We supply camera drones to a large electronics retail chain, which reopens our price every year and charges customers' returns back to us. We need a folding camera quadcopter for beginners, with a three-axis camera gimbal and a removable laser turret that warns of obstacles.

1. Volume is 50,000 a year. We aim to pay 95 euros ex works for the aircraft with one battery, without handset and charger, and the chain will ask for less each year.
2. Folded, with the turret off, it must fit a case pocket of 205 x 125 x 90 mm.
3. It weighs at most 620 g ready to fly, and carries nothing but its camera and turret.
4. It hovers for 28 minutes on one charge, on 55 W.
5. Each rotor's mounting takes 3.5 N of lift, gusts included. A foot takes 8 N sideways in a drifting landing.
6. The arms open and close by hand, without tools or loose parts, and stay open in flight.
7. The camera (1/2.3 inch sensor) pans and rolls 30 degrees each way, and tilts from straight down to 40 degrees up, at 100 degrees a second. At most a quarter of the rotors' shake in hover may reach its mounting.
8. The laser measures to 20 m all round without pausing. The turret comes off without tools and can't go on the wrong way.
9. Battery and microSD card are changed without tools. The battery can't go in upside down.
10. It flies in dry air up to 45 °C.
11. A fault in the camera or turret must not stop the rotors. The pilot must be able to tell nose from tail at dusk.
12. The owner can change a broken blade with one small hand tool.
13. The maker is a contract manufacturer of consumer electronics. It has plastic and rubber moulding, die casting, stamping, sheet bending, turning, milling and board assembly, and the usual suppliers of motors, cells, modules, springs, extrusions, optics and fasteners.

The designer's answer:

**What the brief asks of the airframe**

At 554 g the aircraft weighs 5.4 N, so each rotor lifts 1.36 N in hover. The worst lift on an arm is 3.5 N at the front rotor, 122 mm from its hinge: 0.43 N·m. The worst leg load is 8 N at the foot; across the arm it turns the hinge with 8 × 0.133 = 1.06 N·m. The pocket, hover time and price decide most of the rest.

**1. Rotors large enough for 28 minutes**

Four two-blade rotors of 194 mm stand on a 253 mm square, which leaves 59 mm between neighbouring discs. Hover is estimated at 55 W. Rotors of 150 mm would need about 55 × 194/150 = 71 W, and the same battery would last 22 minutes.

Each blade swings on a 4.5 mm shoulder screw with an M2.5 thread and a 1.5 mm hexagon socket, so one key changes it. A 4 mm shoulder on an M2 thread, tightened 30% short of 900 N, would lift at 406 N·mm, and a blade asks 480. The motors are bought 1806 outrunners. The blades ask 0.015 N·m in hover and 0.035 N·m at 9,000 rpm; the motor gives 0.023 N·m continuously and 0.036 N·m at peak. Full speed is therefore for seconds only. Two 2 x 5 x 2.5 mm ball bearings carry each shaft.

**2. Two storeys of arms, to fit the pocket**

A fixed frame is 277 mm wide over its motor pods. Arms that fold on one level would lie side by side and add a 24 mm pod to each flank, or about 145 mm in all. So the front hinges sit 33 mm above the rear ones. Folded, the rear propeller heads pass 1.7 mm under the front hinges' lugs. The front arms need long legs; the rear pods stand on their own lenses. Rear arms fold first, because the front legs swing past them.

**3. A hinge that holds itself open**

A machined locking hinge would be stiffer, but four of them work against the price. Instead the jaws are moulded into hull, top shell and tail plate, and a 3 mm steel pin joins each pair. A spring presses a cam into grooves in the lower jaw. Its grease wears off, and plain acetal may not lock dry, so the cam is acetal with PTFE. The spring gives 23.7 N/mm × 1.2 mm = 28 N. At 3.55 mm mean radius on 47 degree flanks that is 0.11 N·m before friction, and an estimated 0.25 N·m to break out with grease. Rotor torque and drag ask 0.075 N·m. The grooves lie 3.5 degrees beyond the stops, so the spring keeps the arm against them.

**4. Shells and legs**

Shells and arms are PC-ABS with walls of about 1.2 to 1.5 mm. Die-cast aluminium of the same wall would weigh about 2.4 times as much. Each arm is a channel closed by a screwed cover, and the front cover includes the leg. A hard push against an open arm's stop can yield a PC-ABS cover at the hub, where it also holds the cam and has no room to thicken, so the covers are PA6-GF30, about twice as strong. At 36 mm height the foot load gives 8 × 32 = 256 N·mm on a hollow 8 x 10.3 mm section, about 3 MPa; the root, where the leg meets the arm, sees an estimated 12 MPa. Two screws and curved walls tie the leg's root to the motor's seat.

**5. Battery and power**

Two 3.8 V, 3,400 mAh cells in series hold 25.8 Wh. One cell's voltage would double the 28 A peak and overload 30 A contacts. The peak is 8.2 times capacity, and the cells allow 10. Flown until empty, the aircraft would fall, so it lands itself when 1.8 Wh are left: two minutes at 55 W, enough to come down 120 m at 1 m/s.

The pack slides into the tail. Ramped ribs centre it before its contacts meet, and a rib under the case stops it upside down. Two latches hold it, each sprung with about 3 N.

Gimbal, turret and flight electronics have separate fuses, so a fault in the gimbal's motors or the turret leaves the rotors' supply alone. The camera itself is fed by the video board, behind the flight electronics' fuse. A short there could blow it and stop the rotors, so a limiter on the flight board holds the video board's feed to 1 A; with camera and flow camera it asks about 0.6 A. A speed controller in each arm needs four wires through the hinge. A central one would need five, three for the motor and two for the lamp, and would gather all the heat in one place. Green lamps in front and red ones behind show the heading.

**6. A camera that doesn't shake**

Geared servos are cheap, but their backlash shows in the picture. Pan, roll and tilt use 14 mm direct-drive motors with hollow shafts for the wires. Unbalance asks at most 0.45 mN·m; they give 3 rated and 6 at peak. The camera hangs between the tilt motor and a 683 idler bearing, so that both sides carry it.

Four silicone dampers of 0.45 N/mm carry 36 g: √(1,800/0.036)/2π = 36 Hz. Hover shakes at 98 Hz, so about 15% passes.

**7. One laser that looks all round**

A ring of fixed rangers costs one module for each direction and leaves gaps. One 20 m ranger turns on the gimbal's type of motor, fed through a slip ring; a plain cable would force it to stop and turn back. It looks out about 93 mm above the floor, over the front propeller heads at 76 mm. Squeezed hooks release the turret, and a front tongue allows one direction only.

**8. Heat and card in the belly**

The video board gives off 2 W. A fan adds mass and a part that fails, so a pad and a 0.8 mm aluminium spreader pass the heat to the belly's floor. A tethered rubber door opens on the card.

**9. Pieces used twice**

For the price, the two rear covers are one piece, as are both battery latches. Pan, roll and turret share one motor type, and most screws are thread-forming, in moulded bosses.

**Making**

- Injection moulding: PC-ABS for the outer shells, arms and battery case; ABS for inner and lightly loaded pieces; PA6-GF30 for the arms' covers, blades, hubs, yoke, pan arm and damper plate; PC for lenses and button; acetal for latches, and with PTFE for cams. General draft is 0.7 degrees, and 3 degrees where mould halves shut on each other at windows. Floors and roofs have radii of 0.4 to 0.6 mm.
- Compression moulding: EPDM for feet, clamps and card door; silicone for dampers. Barbs and lips must strip off the mould.
- Cold heading: hinge pins, blade screws and idler pin, with rolled threads or knurl. Blade screws are hardened to class 10.9.
- Coiling: hinge and latch springs, with closed ends.
- Stamping: the flat spreader, in one stroke.
- FR4 boards: etched and populated, in outlines that suit arms, deck, gimbal and pack.
- Bought: motors, cells, camera, ranger, receiver, radio, video board, turret board, slip ring, connectors, bearings, inserts, washers and screws.

**Cables**

Each arm has one keyed four-way plug. Its wires are clamped in the arm and leave the hub on the side away from the fold; folding winds on about 16 mm, which slack in the hull supplies. The four accessory sockets on the flight board have 8, 6, 5 and 4 ways, so no lead fits another's. A loom of 28 wires enters the gimbal through the pan motor's hollow shaft, and 14 of them go on to the camera. Leads to top shell and belly have loops, so that they can be plugged in before closing.

**Assembly and service**

1. Build each arm on its back: motor, controller, clamp, spring, cam, then cover. Grease the cam and stick on the thrust washer.
2. Build the gimbal on the bay liner; lay its leads from the camera upward.
3. Fit the tail plate with the rear arms to the hull and drive their pins.
4. Fit deck, gimbal and front arms; plug in.
5. Close the top shell and drive the front pins.
6. Fit belly, turret and propellers; slide in the battery.

For service, belly and top shell unscrew from below, the top shell once the battery and both front pins are out. An arm then comes away with its pin, one plug and, in front, its antenna's lead; for a rear arm the deck comes out too, because the lead was laid before it.

**Check against the brief**

1. Price: not costed; quotes for 50,000 a year have to show whether it keeps to 95 euros. Decisions 3, 7 and 9 serve it.
2. Pocket: missed with the blades on. Body, arms and legs fold to 182 x 96 x 76 mm, but with the rear hubs turned across their arms, the inner blade pivots come within 5 mm of the hull, so the rear blades can't both lie flat beside it. The rear arms must fold less far: a 47 mm hull with pivots 15 mm apart and blades 22 mm wide on each side then takes 47 + 2 × (15 + 22) = 121 mm of the pocket's 125.
3. Mass: met, 554 g.
4. Hover: missed. 25.8 Wh / 55 W = 28 minutes, but the last two belong to the landing, so it hovers for 26. Both together need 30 × 55/60 = 27.5 Wh, from cells that weigh no more and still give 28 A; these have to be found and tested. The 55 W is an estimate, to be measured in hover.
5. Rotor and foot loads: to be tested, but missed where the foot is pushed toward the fold: 1.06 N·m against the detent's estimated 0.25 swings the arm in. The hinge needs a lock, unless the buyer lets an arm give way in such a landing; he has yet to be asked.
6. Arms: fold by hand, met; staying open is to be tested. Even with PTFE a dry cam may not lock, so it is greased, and a test must show that it still locks when the grease has worn off.
7. Camera: angles met, 35 degrees in pan and roll, 120 down and 45 up; speed met, 120 degrees a second. Shake is to be tested.
8. Turret: met, 20 m, endless, keyed.
9. Battery and card: met.
10. Heat: missed by estimate. A motor reaches about 134 °C against its limit of 130 °C. A speed controller held at 5.4 A comes within 20 °C of its limits. How warm the cells get in their closed case is still to be worked out. The motors need thicker wire in as many turns, to warm by less than 130 − 45 = 85 °C.
11. Faults: met for the supplies, open for the gimbal's data wires. Turret and gimbal's motors have their own fuses. A short in the camera draws 1 A at most, and the flight electronics and receiver ask 0.34 A: together 1.34 A of the converter's 2 A. The gimbal's two data wires, unlike the turret's, have no resistors and clamps in the model yet; they need them, so that 7.6 V from a failed motor driver can't stop the processor. Nose and tail: green and red lamps mark them, but whether these are bright enough at dusk, the green ones behind dark strips, is to be tested.
12. Blade change: met, 1.5 mm key. The screw must be tightened fully, though, with about 0.6 N·m: at 1,200 N its shoulder lifts at an estimated 910 N·mm, and a blade asks 480 at 9,000 rpm. Hand tightening can fall 30% short, and 0.7 × 910 = 637 still holds the blade.
13. Maker: its processes and suppliers cover all but the battery case's ultrasonic weld; whether it can do that has to be asked.

Other weak spots: a front blade can rock an estimated 3.9 mm on its pivot, and needs a closer bore; a hard push against an open arm's stop may still yield the cover at the hub, and has to be tried; the power button's press fit is within the scatter of its sizes, and wants crush ribs; and the heat spreader is not grounded, for which it needs a contact to the video board.

The model that follows has neither the smaller rear fold, nor the richer cells, nor the motors with thicker wire. These three, the hinge's lock, the gimbal's data wires and the trials of cams and covers hold up its release; next:

1. Secure flight: settle the lock, protect the data wires, try the cams dry, and the covers under a hard push.
2. Then rework rear fold and motors, find the cells, and test at 45 °C.

design.py (build123d, millimetres) builds the pieces and their assembly, and ends with product, the parts list, where each made piece names the folder of its shop programs. Its other words: bodies: what moves as one, the first standing still; joins: how the copies of a body hold; joints: a tree, each at 0 in the pose drawn; stops: copies that meet at the end of a range; followers: pushed along until they touch; springs: their two ends; cables: drawn only; order: each copy with the way it comes from, and how far; show: about six seconds of the product at work; yearly: how many are made in a year; spec: the ratings, loads, sizes and flows of such a product; drives: what moves each axis; tools: tool points with their payload; balances: it walks, flies, swims or balances. Part 1 of 4:

FILE: design.py
"""Folding camera quadcopter with a three-axis gimbal and a laser turret. The nose points to -y; its left is +x."""
import functools
import math

from build123d import *


# Mouldings
WALL, THIN = 1.3, 1.2
DRAFT, SHUT_OFF = 0.7, 3  # the edges of a window lean further where the mould's halves shut on each other
CORNER, SMALL_CORNER, TIGHT_CORNER = 0.6, 0.5, 0.4  # inside radii: half a wall, and less where ribs and bosses crowd
BOSS, PILOT, CLEAR, SPOT = 4.0, 1.35, 1.9, 3.6  # for 1.7 thread-forming screws: boss, pilot, clearance, room for the head
SMALL_BOSS, SMALL_PILOT, SMALL_CLEAR, SMALL_SPOT = 3.2, 1.1, 1.6, 2.9  # for 1.4 thread-forming screws
SCREW_LENGTH, SMALL_LENGTH, SMALL_GRIP = 6, 4, 1

# Rotors and arm hinges
ROTOR_X = ROTOR_Y = 126.5
FRONT_PIVOT, REAR_PIVOT = (32, -49), (33.5, 64)
FRONT_JAW, REAR_JAW = 43.3, 10.3  # top of each hinge's lower jaw
FRONT_REACH = math.dist(FRONT_PIVOT, (ROTOR_X, -ROTOR_Y))
REAR_REACH = math.dist(REAR_PIVOT, (ROTOR_X, ROTOR_Y))
FRONT_ANGLE = math.degrees(math.atan2(-ROTOR_Y - FRONT_PIVOT[1], ROTOR_X - FRONT_PIVOT[0]))
REAR_ANGLE = math.degrees(math.atan2(ROTOR_Y - REAR_PIVOT[1], ROTOR_X - REAR_PIVOT[0]))
FRONT_FOLD, REAR_FOLD = 127.6, -122.8  # the left arms' swing until their pods meet the hull
ARM_FOOT, ARM_SEAM, ARM_TOP, JAW_GAP = 0.1, 1.4, 13.7, 14.2  # heights over the lower jaw
HUB_D, NECK, POD_D = 16, 5.2, 24.4
PIN_D, PIN_THREAD, PIN_HEAD, PIN_SEAT, PIN_PLAY = 3, 4, (5.5, 1.5), 2.3, 0.06
PIN_SHANK = PIN_SEAT + JAW_GAP  # its shoulder stands on the insert's flange and sets the gap between the jaws
THREAD_RUNOUT, UNDERCUT_D, UNDERCUT_WIDTH = 0.4, 1.5, 0.8  # the undercut lets an M2 end screw home into a thread without relief
INSERT_KNURL, INSERT_HOLE, INSERT_LENGTH, INSERT_FLANGE = 3.6, 3.2, 4, (4.8, 0.5)  # M2 heat-set insert; its flange stops flush with the upper jaw
SHIM_BORE, SHIM_D, SHIM_SPIGOT = 8, 14, 0.3
CAM_D, CAM_STEM, CAM_FOOT, CAM_SHOULDER, CAM_TOP, CAM_WELL, CAM_SEAT_D = 9.6, 5.6, 0.5, 2.5, 5, 3.6, 12
CAM_EAR, CAM_EAR_WIDTH, CAM_EAR_FOOT, CAM_LEDGE, CAM_RING = 6.3, 2.4, 1.3, 1.1, 2.9  # two ears key the cam to the arm's cover, whose ledges keep it in the arm
CAM_FLAT = 4.5  # the gate lies on a flat, so that its vestige clears the cover
CAM_RISE, LOBE, LOBE_TIP, LOBE_RAMP = 0.75, (2.8, 4.3), 6, 15  # radial lobes, which run in silicone grease: half angle at the tip, and degrees more for each mm
DETENT_LEAD, GROOVE_DEPTH = 3.5, 1.15  # each groove lies this many degrees beyond its stop, so that the spring holds the arm against it
SPRING_D, SPRING_WIRE, SPRING_COILS, SPRING_FITTED, SPRING_FREE = 5.4, 0.9, 3, 7, 8.2  # 28 N fitted: the detent holds 0.25 N m against 0.075 from rotor torque and drag
CLAMP_AT, CLAMP_LENGTH, CLAMP_FOOT, CLAMP_SLOT = 25.3, 3.8, 2.65, (3.5, 1.1, 5.5)  # the slots: place, width, height
HUB_WINDOW, HUB_WINDOW_TOP, WIRE_GUIDE = (80, 180), 9, 3.4  # the wires leave the hub between these angles from the arm, and fold round a guide of this radius
HUB_SLOT, HUB_SLOT_TOP = -155, 11  # the narrow slot in the rear hubs
FRONT_ARM = [(0, -NECK), (11, -NECK, 6), (24, -7.5, 12), (92, -7.5, 20), (FRONT_REACH - 6, -10), (FRONT_REACH - 6, 9), (92, 6, 20), (24, 6, 12), (11, NECK, 6), (0, NECK)]
FRONT_SLEEVE = [(92, -8.3), (110, -10.3), (110, 9.4), (92, 6.8)]
REAR_ARM = [(0, -NECK), (11, -NECK, 6), (19, -6.7, 8), (REAR_REACH - 6, -6.7), (REAR_REACH - 6, 6.7), (19, 6.7, 8), (11, NECK, 6), (0, NECK)]
REAR_FLARE = math.degrees(math.atan2(REAR_ARM[-3][1] - NECK, REAR_ARM[-3][0] - REAR_ARM[-2][0]))
REAR_SLEEVE = [(21, -7.3), (33, -7.3), (33, 7.3), (21, 7.3)]
FRONT_SEAT, REAR_SEAT, SEAT_FLOOR, SEAT_DEPTH = 53.4, 13.2, 2.5, 2.5  # where the motors stand
FRONT_COVER_SCREWS, REAR_COVER_SCREWS, COVER_BOSS_TOP = (11.5, 103), (11.5, 85), 3.2
LEG_SCREWS, LEG_BOSS_TOP = [(FRONT_REACH, s * 7.4) for s in (1, -1)], 4.3  # they hold the leg's root to the motor's seat
STRIP_FROM, STRIP_TO, STRIP_HEIGHT, STRIP_FACE, STRIP_FLANGE = 30, 83, 3.6, -7.5, -1.35
LEG_ROWS = [(3, 7.9, 12.9, 4.4), (36, 7.4, 15.4, 5.15), (39.5, 6.3, 15.6, 5.2), (42, 4.2, 15.72, 5.25), (43.6, 1.4, 15.78, 5.28), (44.7, 1.2, 15.8, 5.3)]  # z; from and to, beyond the rotor; half width
LEG_TOP, FOOT_AT, FOOT_STEM, FOOT_HEIGHT, LEG_SOLE = 53.7, 10.4, (2.4, 5.4), 3, 3.5
POD_CREASE, POD_LENS_TOP, POD_LENS_SPIGOT, POD_LAMP_Z = 7, 2.2, 11, 6.5

# 1806 motor and propeller
BELL_D, BELL_FOOT, MOTOR_HEIGHT, MOTOR_BASE_D, MOTOR_PCD = 23, 2.8, 13.3, 18.6, 12
STATOR_D, STATOR_STACK, MOTOR_SHAFT = 18, 6, 2
MOTOR_BEARING = (5, 2.5)
MOTOR_BEARINGS_AT = (0.6, 7.4)
BLADE_PIVOT, BLADE_EYE, HUB_PLATE, HUB_GAP, HUB_CAP, HUB_WIDTH, HUB_POST = 7.5, 8.4, 2, 5, 2.2, 9.6, 3.3
BLADE_SCREW_D, BLADE_SCREW_SEAT, BLADE_THREAD_D, BLADE_THREAD, BLADE_HEAD = 4.5, 8.2, 2.5, 3, (5.8, 1.1)  # tightened to 1200 N its shoulder lifts at 910 N mm, and a blade asks 480 at 9000 rpm
BELL_RELIEF, BELL_WEB = 0.8, 3.1
BLADE_ROWS = [(2, 3, -3, 4.5, 4.5, 3.4), (6, 3.6, -3.8, 5.1, 3.7, 2.8), (12, 6.4, -8, 6.3, 1.9, 2.2), (20, 9.2, -11.4, 6.5, 1, 1.9), (30, 10.2, -11.6, 6.5, 1.2, 1.7),
              (45, 9.8, -10.2, 6.4, 2.2, 1.5), (60, 8.6, -8.4, 6.3, 3.3, 1.3), (74, 6.8, -6.9, 6.2, 4.3, 1.2), (83, 4.6, -6.1, 6.1, 4.9, 1.1), (87.5, 1.8, -5.4, 5.9, 5.2, 1), (89.5, -1.4, -4.4, 5.7, 5.4, 0.9)]  # x; y of both edges; their z; thickness
BLADE_FOLD = 112  # just short of the hub's posts
BLADE_EDGE = 0.6  # blunt edges
ROTOR_POSE = {"front left": -113, "front right": -68, "rear left": -63, "rear right": -124}

# Fuselage
BELLY, FLOOR, HOOD, SEAM = 3.3, 7, 42.5, 49.5
EAVES = FRONT_JAW + JAW_GAP
WAIST, TAIL = 23.5, 77
NOSE = [(0, -93.3, 70), (25, -91.2, 7.5), (33.8, -62.3, 2.5), (18, -55.5)]
CHEEK_LEAN, CHEEK_CURVE = 0.075, 0.0068  # the cheeks draw in by these for each mm, and each mm squared, under the hood
CHEEK_EDGE = [(-86, HOOD), (-75.5, 30), (-68.5, 21), (-61, FLOOR - 1)]
CHEEK_PANEL, CHEEK_PANEL_DEPTH = [(-76.6, 42, 1), (-74.2, 34.4, 8), (-68, 24.6, 4), (-65.4, 21.6, 0.4), (-64.6, 30, 10), (-63.8, 42, 1)], 0.2  # y, z
ROOF_PLAN = [*NOSE[:2], (*NOSE[2][:2], 2.5), (39.2, -53, 9), (40, -24, 20), (27.5, 20, 10), (WAIST, 30, 10), (WAIST, TAIL, 4)]
ROOF_ROWS = [(-98, 60.9, 58.5), (-84, 66.4, 58), (-68, 71.2, 58.8), (-50, 74.2, 60.4), (-30, 75.1, 60.6), (-5, 74.7, 57.5), (25, 72.6, 51), (55, 69.5, 47.5), (82, 65.5, 48)]  # y; crown; height at ROOF_SPAN
ROOF_SPAN, ROOF_WALL = 43, 1.5
FRONT_LUG, FRONT_LUG_FOOT = [(20, -62), (32, -62.4), (36, -59, 2), (39.6, -52, 8), (40.2, -34, 7), (20, -27)], 37.5
SHOULDER, SHOULDER_TOP = [(20, 50), (41.6, 56.5, 7), (41.6, 73, 6), (20, 75.5)], 40
BAY_WALL, CEILING = -49, 42.7
DECK_TOP, TUNNEL, DECK_FOOT, RAIL_TOP = CEILING, 17.5, 13, 14.3
PACK_GUIDES, PACK_PLAY = (-18, 62), 0.1  # ramped ribs in the tunnel centre the battery 8 mm before it is home
DECK_SCREWS = [(s * 19.5, y) for s in (1, -1) for y in (-29, 40)]
LINER_SCREWS = [(s * 12, -44) for s in (1, -1)]
NOSE_TOWERS, TAIL_TOWERS, TOWER_TOP = [(s * 23, -75) for s in (1, -1)], [(s * 8, 70) for s in (1, -1)], 55
BELLY_SCREWS = [(s * 11, y) for s in (1, -1) for y in (-39.5, 43)]
TAIL_PLATE_SCREWS, TAIL_PLATE_FOOT = [(s * x, y) for s in (1, -1) for x, y in ((4.5, 58), (15.1, 71.3))], 5.8
BELLY_FEET, BELLY_FOOT_STEM, FOOT_WALL = [(s * 15.5, 61) for s in (1, -1)], 3.4, 2.2
CHIN_SLOTS, CHIN_PITCH = 7, 2.5
BUTTON_AT, BUTTON_D, BUTTON_COLLAR, BUTTON_FLANGE, BUTTON_TOP = (0, 55), 6.4, 65.5, 65.1, 70.5  # the flange stays clear of the collar, and the cap above the roof when pressed
BUTTON_TRAVEL, SWITCH_HEIGHT, PLUNGER_D, PLUNGER_GRIP = 0.25, 9.5, 3.5, 4
CARD_AT, CARD_HOLDER, CARD_DOOR = (0, 10), (14, 15), (19, 24)  # the hinged lid of a microSD holder swings right out through the hatch
TETHER_AT, TETHER_WIDTH, TETHER_SLIDE, TETHER_THICK = (0, -6.5), 5.8, 3.5, 0.7  # the door's strap slides on a boss of the video board
LINER_SLOT = (7.5, 11, 12.4)  # half width, foot and top of the slot in the bay's back wall

# Boards: outline, thickness and places
FLIGHT_BOARD, FLIGHT_Z, FLIGHT_THICK = (-18, 18, -38, 62), 46, 1.6
FLIGHT_SCREWS = [(s * 14.5, y) for s in (1, -1) for y in (-34.5, 58.5)] + [(s * 14.5, 12) for s in (1, -1)]
ARM_PLUGS, ARM_PLUG_PITCH = {"front left": (11, -13), "front right": (-11, -13), "rear left": (11, 44), "rear right": (-11, 44)}, 2  # Molex Pico-Lock 2.0, four ways, keyed and latched
SUPPLY_HOLE, SUPPLY_PADS = CLEAR, [(-4, -34), (4, -34)]
FLIGHT_PLUGS = {"gimbal": (-13.5, 2), "turret": (13.5, 2), "receiver": (13.5, 26), "video": (-13.5, 26.5)}  # JST SH with 8, 4, 6 and 5 ways, so that no lead fits another's socket
RADIO_AT, RADIO = (0, 31.5), (13, 19, 2.5)
ESC_BOARD, ESC_THICK, ESC_AT, ESC_Z, ESC_SCREWS = (-26, 26, -4.9, 4.9), 1, 54, 8.2, [(-23.5, 0), (23.5, 0)]
ESC_PADS, PHASE_PADS, LAMP_FEED = [(-19.6, 2.9), (-19.6, -2.9), (-19.6, 0)], [(19.6, -2.9), (19.6, 0), (19.6, 2.9)], (-16.8, 3.4)
LAMP_PADS = [(-7.4, 1), (7.4, 1)]
LAMP_BOARD, LAMP_THICK, LAMP_BACK = (-9, 9, -2.5, 2.5), 0.8, -1.5
GIMBAL_BOARD, GIMBAL_Z, GIMBAL_THICK, GIMBAL_SCREWS = (-18, 18, -15, 15), 54.5, 1, [(-15, 0), (15, 0)]
GIMBAL_PLUGS, LEAD_PITCH = {"roll": (-11.2, 12.4), "pan": (0, 12.4), "tilt": (11.2, 12.4), "camera": (9, 0.5), "supply": (-11.4, -11.4)}, 0.8  # JST SUR, and SH for the supply
PACK_BOARD, PACK_THICK, PACK_BOARD_Y = (-15, 15, -11.8, 11.8), 1.2, -20.5
CELL_TAB, TAB_SLOT, TAB_X = (5, 0.2), (5.4, 0.8), 11  # the cells' flat tabs, and their slots in the board
VIDEO_BOARD, VIDEO_Z, VIDEO_SCREWS = (-12, 12, -34, 20), 8.5, [TETHER_AT, (9, -31.5), (-9, -31.5)]
VIDEO_CAN, THERMAL_PAD = (-10, 10, -29.5, -13.5), 0.8  # the can hangs under the board; its 2 W pass a pad into the spreader on the belly's floor
SPREADER, SPREADER_THICK = [(7.5, -45, 1), (7.5, -36, 1), (13.5, -36, 1), (13.5, 39.5, 1), (7.5, 39.5, 1), (7.5, 45, 1)], 0.8  # its +x half
SPREADER_WINDOW, SPREADER_HOLE = [(3.5, -13.2, 1), (3.5, -3, 1), (10.5, -3, 2), (10.5, 23, 2), (6, 23, 1), (6, 37, 1)], 4  # for the strap, the hatch and the flow camera
FLOW_AT, RECEIVER_AT, RECEIVER_Z, RECEIVER_SCREWS = (0, 31), (0, 22), 61, [(0, 5), (0, 39)]

# Battery
PACK_HALF, PACK_HEIGHT, PACK_WALL, PACK_NOSE, PACK_TAIL, PACK_HEAD = 16.8, 26.7, 1.1, -27, 85, 21
PACK_Z = RAIL_TOP + PACK_PLAY + PACK_HEIGHT / 2
PACK_KEY = (7.7, 1.2, 1.2)  # place, width and height of a rib under the case: upside down it stops at the tunnel's mouth
CELL, CELL_FROM = (30, 88, 11.3), -18.5  # the foam between the cells leaves them 8% to swell
CELL_GAP = PACK_HEIGHT - 2 * (PACK_WALL + CELL[2])
CELL_TABS = [(s * TAB_X, t * (CELL_GAP + CELL[2]) / 2) for s in (-1, 1) for t in (-1, 1)]  # plus, minus, and the two that join the cells
LATCH_HEIGHT, LATCH_TRAVEL, LATCH_Y, LATCH_BACK, LATCH_RIB, LATCH_FLANGE = 8, 1.4, 81, 13.7, 5, 1.4
LATCH_SPRING_D, LATCH_SPRING_WIRE, LATCH_SPRING_COILS, LATCH_SPRING_FREE = 3.6, 0.4, 6, 11
PLUG_Y, PLUG_EAR, PLUG_SCREWS, BLADES_AT = -28.2, 3.5, [(s * 12, -32) for s in (1, -1)], (-6.6, -3.4, 1.8, 5)  # uneven, so that it mates one way up only
PLUG_GAP, CHARGER_CONTACTS = 0.5, (-0.8, 7.6)  # thermistor and the tap between the cells

# Gimbal
PAN_Y, TILT_Y, EYE_Z = -72, -78.5, 22.8
DRIVE_D, DRIVE_HEIGHT, DRIVE_HOLES, DRIVE_FLANGE, DRIVE_THREAD = 14, 6, 4.5, 1.4, 2.6  # the gimbal's and the turret's motors
DRIVE_SHAFT, DRIVE_BORE = 5, 4  # the loom's plugs pass the hollow shafts end first
PAN_FACE, ARM_THICK = 40.8, 2.6
PAN_RELIEF = 1  # a chamfer under the pan arm's plate lets the yoke roll past its range before it lands
YOKE_BACK, YOKE_GAP = -16.8, 11.1
YOKE_DISC, YOKE_ARM, TILT_SLOT_WAIST = 21.6, 6.6, -8.5  # the roll motor's seat, half an arm's width at its barrel, and where the leads' slot is narrowest
BARREL_D, BARREL_BORE, BARREL_END, CAP_SCREW = 18.5, 16.2, 21, (18.85, -5.9, 3)
CAMERA, CAMERA_FACE, CAMERA_BACK, LENS_D, CAMERA_SCREWS = (21, 19), 12, -9, 9.6, [(0, 6.9), (0, -6.9)]
CAMERA_FIELD, CAMERA_NOTCHES, CAMERA_NOTCH_PITCH = (0.2, 17, 14.6, 5), 5, 1.8  # a sunk field round the lens: place, width, height, radius; and ribbing under it
TILT_FACE, TILT_NECK, TILT_CLOCK, TILT_SLOT, IDLER_AT = 10.6, 6, 60, (14.5, 19.2, 1.5), -15
TILT_RANGE, OVERTRAVEL, STOP_EAR = (-120, 45), 3, 7.7  # two ears on the camera meet a rib in the yoke just past its range
SLEEVE_D, SLEEVE_BORE, SLEEVE_LENGTH = 5, 4, 3  # it is shrunk on the loom and grips it in the damper plate
PAN_LEAD_AT, LOOM_Z = 4.5, 35.6  # where the pan motor's lead rises, and where the loom passes the pan arm's leg
IDLER_D, IDLER_SHANK, IDLER_KNURL, IDLER_HEAD = 2.96, 8.6, 3.2, (4.2, 0.75)  # it slides in a 683 bearing
DAMPERS, DAMPER_PLATE_Z = [(s * 16, PAN_Y + t * 11.5) for s in (1, -1) for t in (-1, 1)], 50
DAMPER_BALL, DAMPER_NECK, DAMPER_FLANGE, DAMPER_WALL = 10, 7, 8.4, 0.5  # hollow balls of 30 Shore A, 0.45 N/mm each: the 36 g gimbal swings at 35 Hz, and the rotors turn at 98 to 150

# Turret
TURRET_Y, TURRET_SEAT, TURRET_BOARD_Z, TURRET_SCREWS = -18, 73, 76.4, [(0, -10.8), (0, 10.8)]
TURRET_BASE, TURRET_HOOK, TURRET_CONTACTS = (13.2, 16.5, 9), 3, (0, 7.4)
HOOK_BARB, HOOK_UNDERCUT = 0.9, 15  # the catch leans this many degrees, so that a pull draws it further in
TURRET_KEY, TURRET_KEY_DEPTH = 3, 4.5  # a tongue at the front, longer than the hooks, lets it on one way only
SLIP_RING_D, SLIP_RING_LENGTH, SLIP_RING_SHAFT = 5.5, 8, 3.9
HEAD_FLOOR, HEAD_TOP, HEAD_HALF, HEAD_FRONT, HEAD_BACK, FACE_HEIGHT = 86.3, 99.4, 10, -9.5, 9.1, 12.8
GATE_RELIEF = (3, 1.6, 0.5)  # a notch in the roof's seat and in the cradle takes the vestige of the base's and the hood's gate
RECEIVER_EYE, LASER_EYE = (3.6, 0, 8), (-5.2, -0.3, 3.4)  # x and height from the face's middle; diameter

CUT, KEEP = Mode.SUBTRACT, Mode.INTERSECT


# ---------------------------------------------------------------- features

def outline(corners, z=0.0, inset=0.0):
    """A closed outline at height z through corners (x, y, radius), moved in by inset."""
    if sum(a[0] * b[1] - a[1] * b[0] for a, b in zip(corners, [*corners[1:], corners[0]])) < 0:
        corners = corners[::-1]
    points, turns, edges = [Vector(c[0], c[1], z) for c in corners], [], []
    for k, (point, corner) in enumerate(zip(points, corners)):
        into, out = (point - points[k - 1]).normalized(), (points[(k + 1) % len(points)] - point).normalized()
        half = math.atan2(into.cross(out).Z, into.dot(out)) / 2
        left, convex = Vector(-(into + out).Y, (into + out).X).normalized(), math.copysign(1, half)
        point = point + left * (inset / math.cos(half))
        radius = max(corner[2] - inset * convex, 0.2) if len(corner) > 2 and corner[2] else 0
        run = radius * math.tan(abs(half))
        turns.append((point - into * run, point + left * (convex * radius * (1 / math.cos(half) - 1)), point + out * run))
    for turn, following in zip(turns, [*turns[1:], turns[0]]):
        if (turn[0] - turn[2]).length > 1e-6:
            edges.append(Edge.make_three_point_arc(*turn))
        edges.append(Edge.make_line(turn[2], following[0]))
    return Wire(edges)


def rect(x0, x1, y0, y1, radius=0.0):
    return [(x0, y0, radius), (x1, y0, radius), (x1, y1, radius), (x0, y1, radius)]


def around(x, y, width, length, radius=0.0):
    return rect(x - width / 2, x + width / 2, y - length / 2, y + length / 2, radius)


def flipped(corners):
    return [(-c[0], *c[1:]) for c in corners[::-1]]


def both(half):
    """A whole outline from its +x half."""
    return [*half, *(c for c in flipped(half) if c[0])]


def turned(corners, at, angle):
    """Corners of an arm's own frame, seen from the fuselage."""
    c, s = math.cos(math.radians(angle)), math.sin(math.radians(angle))
    return [(at[0] + p[0] * c - p[1] * s, at[1] + p[0] * s + p[1] * c, *p[2:]) for p in corners]


def lean(height, draft=DRAFT):
    return abs(height) * math.tan(math.radians(draft))


def tiers(corners, *levels):
    """A solid through one outline at several levels (z, inset): drafts and chamfers."""
    return Solid.make_loft([outline(corners, z, inset) for z, inset in levels], ruled=True)


def slab(corners, z0, z1, inset=0.0, draft=DRAFT):
    """An outline extruded from z0 to z1, narrowing by its draft on the way."""
    if not draft:
        return Solid.extrude(Face(outline(corners, z0, inset)), (0, 0, z1 - z0))
    return tiers(corners, (z0, inset), (z1, inset + lean(z1 - z0, draft)))


def block(x0, x1, y0, y1, z0, z1):
    return slab(rect(x0, x1, y0, y1), z0, z1, draft=0)


def spun(profile, at=(0, 0)):
    """A profile of (radius, z) revolved about an upright axis."""
    face = Face(Wire.make_polygon([(at[0] + r, at[1], z) for r, z in profile]))
    return Solid.revolve(face, 360, Axis((*at, 0), (0, 0, 1)))


def drum(at, *levels):
    """A round solid through levels (z, diameter)."""
    return spun([(0, levels[0][0]), *((d / 2, z) for z, d in levels), (0, levels[-1][0])], at)


def rod(at, z0, z1, d):
    return drum(at, (z0, d), (z1, d))


def boss(at, root, tip, d=BOSS):
    """A drafted boss, d across at its tip."""
    return drum(at, (root, d + 2 * lean(tip - root)), (tip, d))


def hole(at, mouth, floor, d=PILOT, lead=0.3):
    """A blind hole with a lead-in; a deep one has draft, and is d across 2.5 mm below its mouth."""
    way, deep = math.copysign(1, floor - mouth), abs(floor - mouth) > 3.5 * d
    wider, narrower = (2 * lean(length, 0.55) * deep for length in (2.5 - lead, abs(floor - mouth) - 2.5))
    return drum(at, (mouth - way * 0.1, d + 2 * lead + 0.2), (mouth + way * lead, d + wider), (floor, d - narrower))


def counterbore(at, mouth, seat, d=SPOT):
    """Room for a screw's head and its driver, drafted."""
    return boss(at, mouth, seat, d)


def floor_of(room):
    return room.faces().group_by(Axis.Z)[0]


def ceiling_of(room):
    return room.faces().filter_by(lambda face: face.normal_at().Z > 0.5).sort_by(SortBy.AREA)[-1]


def rounded(room, face_of, radius=CORNER):
    """The room in a moulding, with a radius all round its floor or its ceiling."""
    room = room.solid()
    return room.fillet(radius, face_of(room).edges())


def blended(pockets, radius=CORNER):
    """Pockets that are open below, with a radius in all their corners."""
    return [pocket.fillet(radius, pocket.edges() - floor_of(pocket).edges()) for pocket in pockets.solids()]


def along_x(solid):
    """What was drawn along z, laid along x; its own x becomes y."""
    return solid.moved(Location(Plane.YZ))


def sideways(points, x0, x1):
    """A profile of (y, z) extruded along x."""
    return Solid.extrude(Face(Wire.make_polygon([(x0, y, z) for y, z in points])), (x1 - x0, 0, 0))


def lengthways(points, y0, y1):
    """A profile of (x, z) extruded along y."""
    return Solid.extrude(Face(Wire.make_polygon([(x, y0, z) for x, z in points])), (0, y1 - y0, 0))


def pair(*solids):
    """These, and their like on the other side."""
    return [*solids, *(s.mirror(Plane.YZ) for s in solids)]


def other_hand(piece, about=Plane.XZ):
    with BuildPart() as mirrored:
        add(piece.mirror(about))
    return mirrored.part


def ring(radius, count, start=0.0):
    return [(radius * math.cos(math.radians(start + 360 * k / count)), radius * math.sin(math.radians(start + 360 * k / count))) for k in range(count)]


O = (0, 0)


# ---------------------------------------------------------------- fuselage

WAIST_PLAN = both([(WAIST, -64), (WAIST, TAIL, 4)])


def cheeks(wall):
    """The nose under the hood: it draws in toward the chin on a curve."""
    sections = []
    for z in (FLOOR + wall, (FLOOR + wall + HOOD) / 2, HOOD):
        down = HOOD - z
        narrow = CHEEK_LEAN * down + CHEEK_CURVE * down**2
        shifts = [(0, 0.1 * down), (-narrow, 0.1 * down), (-narrow, 0.43 * narrow - 0.03 * down), (-narrow / 2, 0.215 * narrow - 0.03 * down)]
        plan = [(c[0] + dx, c[1] + dy, *c[2:]) for c, (dx, dy) in zip(NOSE, shifts)]
        sections.append(outline(both(plan), z, wall * (1 + 0.003 * down)))
    return Solid.make_loft(sections)


@functools.cache
def nose_and_waist(wall=0.0):
    """The hull's outside, widest under the hood; with a wall, the room inside it."""
    top = SEAM + bool(wall)
    rim = wall - lean(top - HOOD) if wall else lean(top - HOOD)
    waist = tiers(WAIST_PLAN, (FLOOR + wall, 2.6 + wall * 0.45), (FLOOR + 4 + wall * 0.35, lean(HOOD - FLOOR - 4) + wall), (HOOD, wall), (top, rim))
    return cheeks(wall).fuse(tiers(both(NOSE), (HOOD, wall), (top, rim))), waist


@functools.cache
def hull_body(wall=0.0):
    nose, waist = nose_and_waist(wall)
    return nose.fuse(waist)


def bay_mouth():
    """What is cut from the nose for the camera."""
    front = sideways([(-100, 0), (-100, HOOD), *CHEEK_EDGE, (CHEEK_EDGE[-1][0], 0)], -40, 40)
    return [front, slab(rect(-18.6, 18.6, -70, BAY_WALL + WALL + 0.2, 1.5), FLOOR - 1, FLOOR + 3)]


def lobes(inner, outer, top, tip, wider=0.0):
    """Two radial wedges along y, from z = top down to tip; their flanks touch along their whole length."""
    sections = []
    for z, draw_in in ((top, 0), (tip, 0.1)):
        spread = math.tan(math.radians(LOBE_TIP + wider + LOBE_RAMP * (z + CAM_RISE)))
        sections.append(outline([(s * y * spread, y) for s, y in ((-1, inner + draw_in), (1, inner + draw_in), (1, outer - draw_in), (-1, outer - draw_in))], z))
    wedge = Solid.make_loft(sections, ruled=True)
    return [wedge, wedge.rotate(Axis.Z, 180)]


def cam_grooves(at, angle, fold, z):
    """Grooves for the hinge's cam: a pair for the open arm, a pair for the folded."""
    lead = math.copysign(DETENT_LEAD, fold)
    return [groove.moved(Location((*at, z), (0, 0, a))) for a in (angle - lead, angle + fold + lead) for groove in lobes(LOBE[0] - 0.3, LOBE[1] + 0.4, 0.1, -GROOVE_DEPTH, DETENT_LEAD)]


def front_stop(face):
    """The open front arm lies against it; it is backed by the cheek's corner."""
    return turned(rect(6.9, 9.1, -10.5, face - NECK, 0.3), FRONT_PIVOT, FRONT_ANGLE)


def insert_hole(at, z):
    """In an upper jaw: a seat for the insert's flange, and the hole that its knurl melts into."""
    flange, seat = INSERT_FLANGE[0] + 0.1, z + INSERT_FLANGE[1]
    return drum(at, (z - 0.1, flange), (seat, flange), (seat, INSERT_HOLE), (z + INSERT_LENGTH + 1.2, INSERT_HOLE - 0.04))


def jaw_ribs(at, angle, root, face):
    """A cross of ribs, along and across the open arm; the shim bears on their edges."""
    return [slab(turned(around(0, 0, 40, 1.3), at, angle + turn), root, face, -lean(root - face)) for turn in (0, 90)]


def hull_counterbores():
    return [counterbore(at, FLOOR - 1, DECK_FOOT - WALL) for at in DECK_SCREWS]


def battery_mouth():
    """With a notch in its sill for the battery's key."""
    place, width, height = PACK_KEY
    sill, flare = PACK_HALF + PACK_PLAY, lean(HOOD - RAIL_TOP, SHUT_OFF)
    mouth = tiers(rect(-sill, sill, TAIL - 2.5, TAIL + 1.5), (RAIL_TOP, 0), (HOOD, -flare), (SEAM + 1, -flare - lean(SEAM + 1 - HOOD)))
    return mouth.fuse(slab(around(place, TAIL - 0.5, width + 0.8, 3), RAIL_TOP + 0.1, RAIL_TOP - height - 0.2, draft=SHUT_OFF))


def rear_windows():
    """For the rear arms' wires."""
    return pair(slab(rect(20.3, 26, 54, 71.5), FLOOR - 1, REAR_JAW + JAW_GAP, draft=SHUT_OFF))


def cheek_panel():
    """A shallow field in the cheek."""
    return along_x(slab(CHEEK_PANEL, 20, 40, draft=0)) - cheeks(CHEEK_PANEL_DEPTH)


def make_hull():
    jaw = REAR_JAW + JAW_GAP
    lug = tiers(FRONT_LUG, (FRONT_LUG_FOOT, 0.6), (FRONT_LUG_FOOT + 0.6, 0.06), (HOOD, 0), (FRONT_JAW, 0.02))
    lug_pocket = slab([(WAIST + 0.2, -56.5, 1), (34, -59, 2), (38.3, -51.7, 7), (38.9, -35, 5.7), (WAIST + 0.2, -29.7, 1)], FRONT_LUG_FOOT - 0.1, FRONT_JAW - WALL)
    cam_seat = drum(FRONT_PIVOT, (FRONT_JAW, CAM_SEAT_D), (FRONT_JAW - 2.2, CAM_SEAT_D - 0.1), (FRONT_JAW - 3.2, 9.4), (FRONT_LUG_FOOT - 1, 9.3))
    shoulder = tiers(SHOULDER, (jaw, lean(SHOULDER_TOP - 1.5 - jaw)), (SHOULDER_TOP - 1.5, 0), (SHOULDER_TOP, 1.2))
    shoulder_pocket = slab([(WAIST + 0.2, 52.6, 1), (40.2, 57.6, 5.6), (40.2, 71.8, 4.6), (WAIST + 0.2, 73.7, 1)], jaw - 0.1, SHOULDER_TOP - 1.6)
    shoulder_web = [boss(REAR_PIVOT, SHOULDER_TOP, jaw - 1, 6.6), *jaw_ribs(REAR_PIVOT, REAR_ANGLE, SHOULDER_TOP, jaw - 1)]
    # rails under the battery and bosses on the floor
    rails = pair(*(slab(rect(14.4, 15.8, *span), FLOOR + 1, RAIL_TOP) for span in ((-24, 22), (30, TAIL - 1))))
    bosses = [boss(at, FLOOR + 1, DECK_FOOT, 5.6) for at in DECK_SCREWS] + [boss(at, FLOOR + 1, DECK_FOOT + 0.5) for at in BELLY_SCREWS + TAIL_PLATE_SCREWS]
    nose_room, waist_room = nose_and_waist(WALL)
    with BuildPart() as hull:
        add(hull_body())
        add(pair(cheek_panel()), mode=CUT)
        add(pair(lug, shoulder))
        add(nose_room.fuse(rounded(waist_room.cut(*rails, *bosses), floor_of, TIGHT_CORNER)), mode=CUT)
        add(bay_mouth(), mode=CUT)
        # the front hinges' lower jaws, with the open arms' stops
        add(pair(rounded(lug_pocket, ceiling_of) - cam_seat), mode=CUT)
        add(pair(slab(front_stop(0.03), FRONT_JAW - 0.5, SEAM)))
        add(pair(counterbore(FRONT_PIVOT, FRONT_LUG_FOOT - 1, FRONT_JAW - PIN_SEAT, 6), rod(FRONT_PIVOT, FRONT_LUG_FOOT, FRONT_JAW + 1, PIN_D + PIN_PLAY)), mode=CUT)
        for groove in cam_grooves(FRONT_PIVOT, FRONT_ANGLE, FRONT_FOLD, FRONT_JAW):
            add(pair(groove), mode=CUT)
        # the rear hinges' upper jaws
        add(pair(*blended(shoulder_pocket.cut(*shoulder_web))), mode=CUT)
        add(pair(slab(around(*REAR_PIVOT, 9, 11, 3), SHOULDER_TOP - 0.1, SHOULDER_TOP + 0.5, draft=10)))
        add(pair(insert_hole(REAR_PIVOT, jaw), boss(REAR_PIVOT, jaw + 5, SHOULDER_TOP - 1.7, INSERT_HOLE - 0.6)), mode=CUT)
        # ways for the arms' wires and for the battery
        add(pair(slab(rect(20.5, 25.5, -56, -38), SEAM + 1, FRONT_JAW)) + rear_windows(), mode=CUT)
        add(battery_mouth(), mode=CUT)
        # the screws' holes, and the floor's window over the belly
        add(hull_counterbores(), mode=CUT)
        add([rod(at, FLOOR, DECK_FOOT + 1, CLEAR) for at in DECK_SCREWS], mode=CUT)
        add([hole(at, FLOOR, DECK_FOOT - 0.5) for at in BELLY_SCREWS + TAIL_PLATE_SCREWS], mode=CUT)
        add([slab(rect(-13.2, 13.2, -36, 39, 2), FLOOR - 1, FLOOR + 2), *(rod(at, FLOOR - 1, FLOOR + 2, 4.4) for at in TAIL_TOWERS)], mode=CUT)
    return hull.part


@functools.cache
def dome(drop=0.0):
    """All that lies under the roof."""
    sections = []
    for y, crown, side in ROOF_ROWS:
        left, right = Vector(-ROOF_SPAN, y, side - drop), Vector(ROOF_SPAN, y, side - drop)
        arch = Edge.make_bezier(left, (0, y, 2 * crown - side - drop), right)
        sections.append(Wire([arch, *Wire.make_polygon([right, (ROOF_SPAN, y, 30), (-ROOF_SPAN, y, 30), left], close=False).edges()]))
    return Solid.make_loft(sections)


def turret_plan(grow=0.0):
    half, length, radius = TURRET_BASE
    return around(0, TURRET_Y, 2 * (half + grow), 2 * (length + grow), radius + grow)


def turret_seat():
    return slab(turret_plan(0.35), 80, TURRET_SEAT).fuse(slab(around(0, TURRET_Y + TURRET_BASE[1], *GATE_RELIEF), 80, TURRET_SEAT))


def slip_ring_well(wall=0.0):
    """The turret's slip ring hangs in it."""
    return boss((0, TURRET_Y), TURRET_SEAT + 0.1, TURRET_BOARD_Z - SLIP_RING_LENGTH - 0.4 - wall, SLIP_RING_D + 0.8 + 2 * wall)


def shell_rooms(wall):
    """The top shell's hollows before the roof cuts them off: the middle, and one under each eave."""
    levels = (SEAM - 3, wall - lean(3)), (80, wall + lean(80 - SEAM))
    eave = [(WAIST, -58.4, 0.8), (32.7, -61.2, 1), (37.9, -52.6, 7.7), (38.7, -24.2, 18), (26.2, 19.6, 8), (WAIST, 26.2, 1)]
    return tiers(WAIST_PLAN, *levels).fuse(tiers(both(NOSE), *levels)), slab(eave, EAVES - 0.1, 80, wall - WALL + 0.02)


def make_top_shell():
    middle, eave = shell_rooms(WALL)
    stop = slab(front_stop(0.1), 80, SEAM, -lean(80 - EAVES))
    jaw = [boss(FRONT_PIVOT, 80, EAVES - 1, 6.8), *jaw_ribs(FRONT_PIVOT, FRONT_ANGLE, 80, EAVES - 1), stop]
    nose_tabs = pair(slab(rect(27, 34, -71.05, -68.95), 80, SEAM - 1.8))
    posts = [boss(at, 80, TOWER_TOP) for at in NOSE_TOWERS + TAIL_TOWERS] + [boss(at, 80, RECEIVER_Z + 1) for at in RECEIVER_SCREWS]
    tabs = pair(*(slab(rect(19.7, 23.2, y - 0.85, y + 0.85), 80, SEAM - 1.8) - block(22.15, 24, y - 2, y + 2, SEAM - 2, SEAM + 0.1) for y in (0, 36)))
    room = (middle & dome(ROOF_WALL)).cut(*posts, *tabs, *nose_tabs, boss(BUTTON_AT, 80, BUTTON_COLLAR, BUTTON_D + 2.6))
    with BuildPart() as shell:
        add(slab(both(ROOF_PLAN), EAVES, 80) & dome())
        add([slab(plan, EAVES, SEAM) for plan in (WAIST_PLAN, both(NOSE))])
        add(rounded(room, ceiling_of).cut(slab(turret_plan(1.8), 80, TURRET_SEAT - WALL), slip_ring_well(THIN)), mode=CUT)
        add(pair(*blended((eave & dome(ROOF_WALL)).cut(*jaw), SMALL_CORNER)), mode=CUT)
        add([tab & block(-30, 30, -10, 40, SEAM - 2, SEAM + 1) for tab in tabs])  # they locate it in the hull
        add([tab & slab(both(NOSE), SEAM + 0.1, SEAM - 2, WALL + 0.15) for tab in nose_tabs])
        add(pair(stop & block(0, 40, -70, -50, SEAM, EAVES + 0.1)))
        add(pair(insert_hole(FRONT_PIVOT, EAVES), slab(rect(20.5, 25.5, -56, -38), SEAM - 1, 54)), mode=CUT)
        add([hole(at, TOWER_TOP, TOWER_TOP + 7) for at in NOSE_TOWERS + TAIL_TOWERS] + [hole(at, RECEIVER_Z + 1, RECEIVER_Z + 8) for at in RECEIVER_SCREWS], mode=CUT)
        # the turret's seat, with slots for its hooks and its key, lips for their catches and a window for its contacts; the button's hole
        add([turret_seat(), slip_ring_well(), slab(turned(turret_key(0.2), (0, TURRET_Y), 0), TURRET_SEAT + 0.1, 70)], mode=CUT)
        lip, under = TURRET_BASE[0] + 0.15, TURRET_SEAT - WALL
        add(pair(lengthways([(lip, under - 0.1), (lip, under), (lip + HOOK_BARB, under + lean(HOOK_BARB, HOOK_UNDERCUT)), (lip + HOOK_BARB + 0.2, under - 0.1)], TURRET_Y - TURRET_HOOK - 0.3, TURRET_Y + TURRET_HOOK + 0.3)), mode=CUT)
        add(pair(block(10.9, lip, TURRET_Y - TURRET_HOOK - 0.3, TURRET_Y + TURRET_HOOK + 0.3, 70, TURRET_SEAT + 0.1)), mode=CUT)
        add(slab(around(0, TURRET_Y + TURRET_CONTACTS[1], 9.1, 2.7), 70, TURRET_SEAT + 0.1, draft=0), mode=CUT)
        add(drum(BUTTON_AT, (BUTTON_COLLAR - 0.1, BUTTON_D + 1.6), (BUTTON_COLLAR + 0.7, BUTTON_D + 0.5), (72, BUTTON_D + 0.35)), mode=CUT)
    return shell.part


def foot_wells():
    return [drum(at, (FLOOR + 0.1, 10.4), (FOOT_HEIGHT + FOOT_WALL, 6.6)) for at in BELLY_FEET]


def make_tail_plate():
    jaw = [(23.5, 53.5, 1), (41.6, 56.5, 7), (41.6, 75, 4), (23.5, 75.5, 1)]
    horned = [*jaw[:2], (41.6, 74, 0), (43.8, 76.8, 1.5), (40.2, 80.5, 1.5), (33.8, 80.5, 1.5), (28.8, 75.5, 0), jaw[3]]  # short of the folded front leg
    flare = Location((*REAR_PIVOT, REAR_JAW), (0, 0, REAR_ANGLE)) * Location((*REAR_ARM[-2][:2], 0), (0, 0, REAR_FLARE))
    buttress = Solid.make_loft([outline([(-1.6, 0.8), (0.7, -0.03), (3.5, -0.03), (3.5, back), (-1.6, back + 3)], z, inset) for z, inset, back in ((-0.1, 0, 4.5), (4.2, 0.06, 2))], ruled=True).moved(flare)
    solid = [boss(REAR_PIVOT, FLOOR, REAR_JAW + 1, CAM_SEAT_D), slab(rect(30, 45, 61, 78), FLOOR, REAR_JAW + 1)]
    under_hull = rounded(slab(rect(-WAIST - 0.04, WAIST + 0.04, 50, 80), FLOOR, REAR_JAW, draft=-DRAFT), floor_of)  # it leaves a radius at each jaw's root
    with BuildPart() as plate:
        add(tiers(both([(0, 52.6), *((*c[:2], c[2] * (c[0] > 30)) for c in horned)]), (TAIL_PLATE_FOOT, 0.4), (TAIL_PLATE_FOOT + 0.4, 0.02), (FLOOR, 0)))
        add(pair(slab(horned, FLOOR, REAR_JAW, 0.05)))
        add(slab(rect(-WAIST - 0.5, WAIST + 0.5, 54.6, 74.5), FLOOR, FLOOR + CORNER) - under_hull)
        add(pair(rounded(slab(jaw, REAR_JAW + 0.1, FLOOR + 0.1, 1.3).cut(*solid), floor_of, SMALL_CORNER)), mode=CUT)
        add(pair(buttress))  # the open arm's stop
        add(pair(counterbore(REAR_PIVOT, TAIL_PLATE_FOOT - 1, REAR_JAW - PIN_SEAT, 6), rod(REAR_PIVOT, FLOOR, REAR_JAW + 1, PIN_D + PIN_PLAY)), mode=CUT)
        for groove in cam_grooves(REAR_PIVOT, REAR_ANGLE, REAR_FOLD, REAR_JAW):
            add(pair(groove), mode=CUT)
        add([drum(at, (TAIL_PLATE_FOOT + 0.1, 14), (4.6, 9.6), (FOOT_HEIGHT, 7.4)) for at in BELLY_FEET])
        add(foot_wells(), mode=CUT)
        add([hole(at, FOOT_HEIGHT, FLOOR, BELLY_FOOT_STEM) for at in BELLY_FEET], mode=CUT)
        add([rod(at, 4, 8, CLEAR) for at in TAIL_PLATE_SCREWS] + [rod(at, 4, 8, 4.4) for at in TAIL_TOWERS], mode=CUT)
    return plate.part


def make_belly_foot():  # its barb snaps out over the tail plate
    barb = FOOT_HEIGHT + FOOT_WALL + 0.05
    with BuildPart() as foot:
        add(drum(O, (0, 3.2), (0.5, 4.2), (FOOT_HEIGHT, 7), (FOOT_HEIGHT, BELLY_FOOT_STEM), (barb, BELLY_FOOT_STEM), (barb, BELLY_FOOT_STEM + 1), (barb + 0.3, BELLY_FOOT_STEM + 1), (barb + 1.4, BELLY_FOOT_STEM - 0.8)))
    return foot.part


BELLY_PLAN = rect(-17.4, 17.4, BAY_WALL, 49, 4)


def belly_room(wall):
    return tiers(BELLY_PLAN, (BELLY + wall, 2.9 + wall * 0.5), (FLOOR - 0.6, wall * 1.2), (FLOOR + 0.1, wall * 1.2 - 0.02))


def belly_counterbores():
    return [counterbore(at, BELLY - 1, FLOOR - WALL) for at in BELLY_SCREWS]


def flow_window():
    return drum(FLOW_AT, (BELLY - 0.1, 7), (BELLY + THIN, 5.15))


CARD_PLAN = around(*CARD_AT, *CARD_DOOR, 2)


def card_window():
    """Countersunk for the door, with a notch for a fingernail."""
    return tiers(CARD_PLAN, (BELLY - 0.1, -0.7), (BELLY + 0.6, 0), (BELLY + THIN, 0.01)).fuse(slab(around(CARD_AT[0], CARD_AT[1] + CARD_DOOR[1] / 2 + 0.6, 6, 2.6, 1), BELLY - 0.1, BELLY + THIN))


def make_card_door():  # its lip snaps in behind the belly cover, and it hangs on its strap when open
    lip, end = BELLY + THIN + 0.05, TETHER_AT[1] - TETHER_SLIDE - TETHER_WIDTH / 2
    eye = around(TETHER_AT[0], TETHER_AT[1] - TETHER_SLIDE / 2, SMALL_BOSS + 0.3, SMALL_BOSS + 0.3 + TETHER_SLIDE, 1.7)
    with BuildPart() as door:
        add(tiers(CARD_PLAN, (BELLY, -0.55), (BELLY + 0.6, 0.02), (lip, 0.02)))
        add(tiers(CARD_PLAN, (lip, -0.4), (lip + 0.3, -0.4), (lip + 1, 0.3)))
        add(slab([(-TETHER_WIDTH / 2, end, 2.8), (TETHER_WIDTH / 2, end, 2.8), (TETHER_WIDTH / 2, CARD_PLAN[0][1] + 0.5), (-TETHER_WIDTH / 2, CARD_PLAN[0][1] + 0.5)], lip, lip + TETHER_THICK))
        add([slab(CARD_PLAN, lip + 1.1, BELLY + THIN, 1.3), slab(eye, lip + 1, lip - 0.1)], mode=CUT)
    return door.part


def make_belly_cover():
    with BuildPart() as cover:
        add(tiers(BELLY_PLAN, (BELLY, 2.9), (FLOOR - 0.8, 0.02), (FLOOR, 0)))
        add(rounded(belly_room(THIN) - slab(around(*FLOW_AT, 10.8, 10.8, 1), BELLY + 1, FLOOR), floor_of), mode=CUT)  # with the flow camera's pocket
        add([boss(at, BELLY + 1, FLOOR, 5.8) for at in BELLY_SCREWS])
        add([boss(at, BELLY + 1, VIDEO_Z, SMALL_BOSS) for at in VIDEO_SCREWS])
        add([slab(around(*FLOW_AT, 8.3, 8.3), FLOOR + 0.1, BELLY + THIN), flow_window()], mode=CUT)
        add(belly_counterbores(), mode=CUT)
        add([rod(at, BELLY, FLOOR + 1, CLEAR) for at in BELLY_SCREWS], mode=CUT)
        add([hole(at, VIDEO_Z, VIDEO_Z - 3.8, SMALL_PILOT) for at in VIDEO_SCREWS], mode=CUT)
        add([*belly_vents(), card_window()], mode=CUT)
    return cover.part


def belly_vents():
    """Slots in the chin, in both flanks and, under the heat spreader where the video board warms it."""
    chin = [around((k - (CHIN_SLOTS - 1) / 2) * CHIN_PITCH, BAY_WALL + 2, 1.1, 2.2) for k in range(CHIN_SLOTS)]
    flanks = [around(s * 15.3, -33 + 3.5 * k, 2, 1.4) for s in (1, -1) for k in range(4)]
    floor = [around(0, y, 12, 1.6, 0.6) for y in (-28, -24.5, -21, -17.5)]
    return [slab(plan, BELLY - 0.1, FLOOR + 0.2) for plan in chin + flanks + floor]


def tower_bores(places, foot):
    return [counterbore(at, foot - 0.1, TOWER_TOP - WALL) for at in places]


def deck_room(wall=0.0):
    return slab(rect(-TUNNEL - wall, TUNNEL + wall, BAY_WALL + 1.2, 72), DECK_FOOT - 0.1, DECK_TOP - WALL)


def tunnel_mouths():
    """The tunnel's walls end on a slant."""
    return [slab(rect(-TUNNEL - THIN, TUNNEL + THIN, *span), DECK_TOP - WALL, DECK_FOOT - 0.1, draft=-SHUT_OFF) for span in ((BAY_WALL + 1, BAY_WALL + 2.5), (70, TAIL + 0.2))]


def pack_guide(y):
    """A rib up the tunnel's wall, with a long ramp toward the tail."""
    face, wall = PACK_HALF + PACK_PLAY + lean(PACK_Z - DECK_FOOT), TUNNEL + 0.1
    plan = [(face, y - 1.5), (face, y + 1.5), (wall, y + 7), (wall + 0.4, y + 7), (wall + 0.4, y - 2.5), (wall, y - 2.5)]
    return Solid.extrude(Face(outline(plan, DECK_FOOT)), (-lean(DECK_TOP - 1 - DECK_FOOT), 0, DECK_TOP - 1 - DECK_FOOT))

def make_deck():
    tunnel = deck_room()
    with BuildPart() as deck:
        add(slab(rect(-TUNNEL - THIN, TUNNEL + THIN, BAY_WALL + 2, 70.5), DECK_FOOT, DECK_TOP))
        add(slab(rect(-17.3, 17.3, 69, TAIL - 1), DECK_TOP - WALL, DECK_TOP))
        add(tunnel.fillet(CORNER, ceiling_of(tunnel).edges().filter_by(Axis.Y)), mode=CUT)
        add(pair(*(pack_guide(y) for y in PACK_GUIDES)))
        add(tunnel_mouths(), mode=CUT)
        add(slab(rect(-18, 18, TAIL - 1.5, TAIL - 0.1), DECK_TOP - WALL, SEAM - 0.1))  # the grille over the battery, where the cooling air leaves
        add([slab(around(4 * k, TAIL, 2, 5), SEAM, DECK_TOP + 2) for k in range(-3, 4)], mode=CUT)
        add([slab(around(*at, 3.9, 4.6, 1.5), DECK_FOOT, DECK_FOOT + 6.6) for at in DECK_SCREWS])
        add([boss(at, DECK_TOP - 0.1, FLIGHT_Z) for at in FLIGHT_SCREWS] + [boss(at, DECK_TOP - 0.1, TOWER_TOP, 5.9) for at in TAIL_TOWERS])
        add([boss(at, DECK_TOP - 1, PACK_Z + PLUG_EAR) for at in PLUG_SCREWS] + [boss(at, DECK_TOP - 1, DECK_TOP - 6.4) for at in LINER_SCREWS])
        add([hole(at, DECK_FOOT, DECK_FOOT + 5.5) for at in DECK_SCREWS] + [hole(at, PACK_Z + PLUG_EAR, DECK_TOP - 1.5) for at in PLUG_SCREWS], mode=CUT)
        add([hole(at, FLIGHT_Z, DECK_TOP - 2) for at in FLIGHT_SCREWS] + [hole(at, DECK_TOP, DECK_TOP - 5.4) for at in LINER_SCREWS], mode=CUT)
        add(tower_bores(TAIL_TOWERS, DECK_TOP - WALL), mode=CUT)
        add([rod(at, TOWER_TOP - 2, TOWER_TOP + 1, CLEAR) for at in TAIL_TOWERS], mode=CUT)
        windows = [rect(-8, 8, -44, -31, 2), *(rect(-9, 9, y, y + 22, 3) for y in (-18, 16))]  # for the leads, and for air
        add([slab(plan, DECK_TOP + 1, DECK_TOP - 2) for plan in windows], mode=CUT)
    return deck.part


def liner_slot():
    half, foot, top = LINER_SLOT
    return along_y(slab(rect(-half, half, -top, -foot, 0.3), BAY_WALL + 3, BAY_WALL - 0.5), 0)


def make_bay_liner():
    plan = both([(0, -91.8, 68), (23.8, -89.75, 6), (31.7, -63.4, 1), (21.8, -59, 1), (21.8, -40.5, 2)])
    top, wall = CEILING + WALL, [(-21.6, CEILING + 0.1), (-21.1, 12), (-17.4, FLOOR + 0.2), (17.4, FLOOR + 0.2), (21.1, 12), (21.6, CEILING + 0.1)]
    with BuildPart() as liner:
        add(slab(plan, CEILING, top))
        add(lengthways(wall, -60, -40) & slab(rect(-30, 30, BAY_WALL - 0.3, BAY_WALL + 1.6), CEILING + 0.1, FLOOR, draft=0.55))
        add(pair(slab(rect(8, 15.5, BAY_WALL - 1.5, BAY_WALL + 0.5, 0.5), CEILING + 0.1, 33)))
        add(pair(lengthways([(17, top - 1), (17.2, 39), (21.4, 38.6), (23, 36.8), (23.2, 30), (25.3, 30), (25.7, top - 1)], -70, -60) & slab(rect(10, 30, -66.6, -64.8), top, 29)))  # guards beside the yoke
        add([boss(at, top - 0.1, TOWER_TOP, 5.9) for at in NOSE_TOWERS])
        add(tower_bores(NOSE_TOWERS, CEILING), mode=CUT)
        add([rod(at, CEILING - 1, TOWER_TOP + 1, CLEAR) for at in NOSE_TOWERS + LINER_SCREWS], mode=CUT)
        add([rod((0, PAN_Y), CEILING - 1, top + 1, DRIVE_D + 4), *(rod(at, CEILING - 0.1, top + 1, DAMPER_NECK) for at in DAMPERS)], mode=CUT)
        add([slab(rect(-6, 6, -45, -39, 1.5), CEILING - 1, top + 1, draft=0), liner_slot()], mode=CUT)
    return liner.part


def make_power_button():  # it is pressed on the switch's plunger, and clear, so that it also guides the status lamp's light
    seat, grip = FLIGHT_Z + FLIGHT_THICK + SWITCH_HEIGHT, PLUNGER_D - 0.025
    foot = seat - PLUNGER_GRIP
    with BuildPart() as button:
        add(drum(O, (foot, 5.4), (BUTTON_FLANGE - THIN, 5.7), (BUTTON_FLANGE - THIN, 9), (BUTTON_FLANGE, 9.05), (BUTTON_FLANGE, BUTTON_D), (BUTTON_TOP - 0.4, BUTTON_D - 0.12), (BUTTON_TOP, BUTTON_D - 1)))
        add(drum(O, (foot - 0.1, grip + 0.6), (foot + 0.3, grip + 0.005), (seat, grip), (seat, 2.6), (BUTTON_TOP - 1.6, 2.3)), mode=CUT)
    return button.part


def make_heat_spreader():  # it is stuck to the belly's floor, which the outside air cools: the can stays within 40 K of still air
    with BuildPart() as spreader:
        with BuildSketch():
            add(Face(outline(both(SPREADER))))
            add(Face(outline(both(SPREADER_WINDOW))), mode=CUT)
            with Locations(*VIDEO_SCREWS[1:]):
                Circle(SPREADER_HOLE / 2, mode=CUT)
        extrude(amount=SPREADER_THICK)
    return spreader.part


# ---------------------------------------------------------------- arms: each lies along x from its pivot, at its true height

def motor_room(reach, jaw, seat):
    return drum((reach, 0), (seat + SEAT_DEPTH - 0.2, BELL_D + 0.7), (jaw + ARM_TOP + 1, BELL_D + 1))


def arm_shell(plan, sleeve, reach, jaw, seat):
    """The outside of an arm's upper shell."""
    seam, top, motor = jaw + ARM_SEAM, jaw + ARM_TOP, (reach, 0)
    edge = lean(top - seam - 0.5)
    beam = tiers(plan, (seam, 0), (top - 0.5, edge), (top, edge + 0.5)).fuse(
        tiers(sleeve, (seam, 0), (top - 0.3, edge), (top + 0.3, edge + 0.6)), drum(O, (seam, HUB_D), (top - 0.5, HUB_D - 2 * edge), (top, HUB_D - 2 * edge - 1)))
    pod_top = seat + SEAT_DEPTH
    pod = drum(motor, (seam, POD_D), (pod_top - 0.4, POD_D - 2 * lean(pod_top - seam)), (pod_top, POD_D - 1.1))
    return (beam - motor_room(reach, jaw, seat)).fuse(pod)


def arm_room(plan, reach, jaw, seat, wall=THIN):
    """The room in it: a channel, the hub, and the pod under the motor's seat."""
    seam, top, motor, grown = jaw + ARM_SEAM - 0.1, jaw + ARM_TOP - wall, (reach, 0), THIN - wall
    floor = max(seat - SEAT_FLOOR, seam + 0.1) + grown
    channel = slab(plan, seam, top, wall) - drum(motor, (floor, BELL_D + 4.4 - 2 * grown), (top + 1, BELL_D + 4.8 - 2 * grown))
    return channel.fuse(boss(O, seam, top, HUB_D - 2 * wall - 0.1), boss(motor, seam, floor, POD_D - 2 * wall - 0.2))


def motor_recess(reach, seat):
    return boss((reach, 0), seat + SEAT_DEPTH + 0.1, seat, MOTOR_BASE_D + 0.2)


def sector(start, end, inner, outer):
    """Corners round the pivot that hold the ring between two angles and radii."""
    angles = [math.radians(start + (end - start) * k / 4) for k in range(5)]
    return [(r * math.cos(a), r * math.sin(a)) for r, run in ((outer, angles), (inner, angles[::-1])) for a in run]


def hub_window(jaw, side):
    """On the side away from the fold, so that folding winds the wires on in the sense that they already bend."""
    return slab(sector(side * HUB_WINDOW[0], side * HUB_WINDOW[1], 5.3, 9.2), jaw, jaw + HUB_WINDOW_TOP, draft=SHUT_OFF)


def wire_guide(jaw, side):
    """A curved wall from the cam's well out to the window's far edge."""
    top, foot, at = jaw + ARM_TOP - 0.6, jaw + CAM_WELL, ring(HUB_D / 2 - WIRE_GUIDE - 0.2, 1, side * HUB_WINDOW[1])[0]
    wall = boss(at, top, foot, 2 * WIRE_GUIDE) - boss(at, foot - 0.1, top + 0.1, 2 * (WIRE_GUIDE - THIN))
    return wall & slab(sector(side * (HUB_WINDOW[1] - 70), side * (HUB_WINDOW[1] + 3), 4, 9), top, foot - 0.1)


def hub_slot(jaw):
    top, taper = jaw + HUB_SLOT_TOP, lean(HUB_SLOT_TOP, SHUT_OFF)
    arch = [(-1.75, jaw), (1.75, jaw), (1.75 - taper, top, 1.1), (taper - 1.75, top, 1.1)]
    return (along_x(slab(arch, 5.5, 10, draft=0)) & slab(around(0, 0, 18.2, 8), jaw - 1, top + 1, draft=SHUT_OFF)).rotate(Axis.Z, HUB_SLOT)


def esc_screws(across):
    return [(ESC_AT + x, across + y) for x, y in ESC_SCREWS]


def arm_hollow(plan, reach, jaw, seat, screws, across):
    """The room less the hinge's well and the bosses, with a radius where they and the walls meet the top."""
    top = jaw + ARM_TOP
    bosses = [boss(O, top, jaw + CAM_WELL, 9), *(boss((x, 0), top, jaw + COVER_BOSS_TOP) for x in screws), *(boss(at, top, jaw + ESC_Z + ESC_THICK, SMALL_BOSS) for at in esc_screws(across))]
    return rounded(arm_room(plan, reach, jaw, seat).cut(*bosses), ceiling_of)
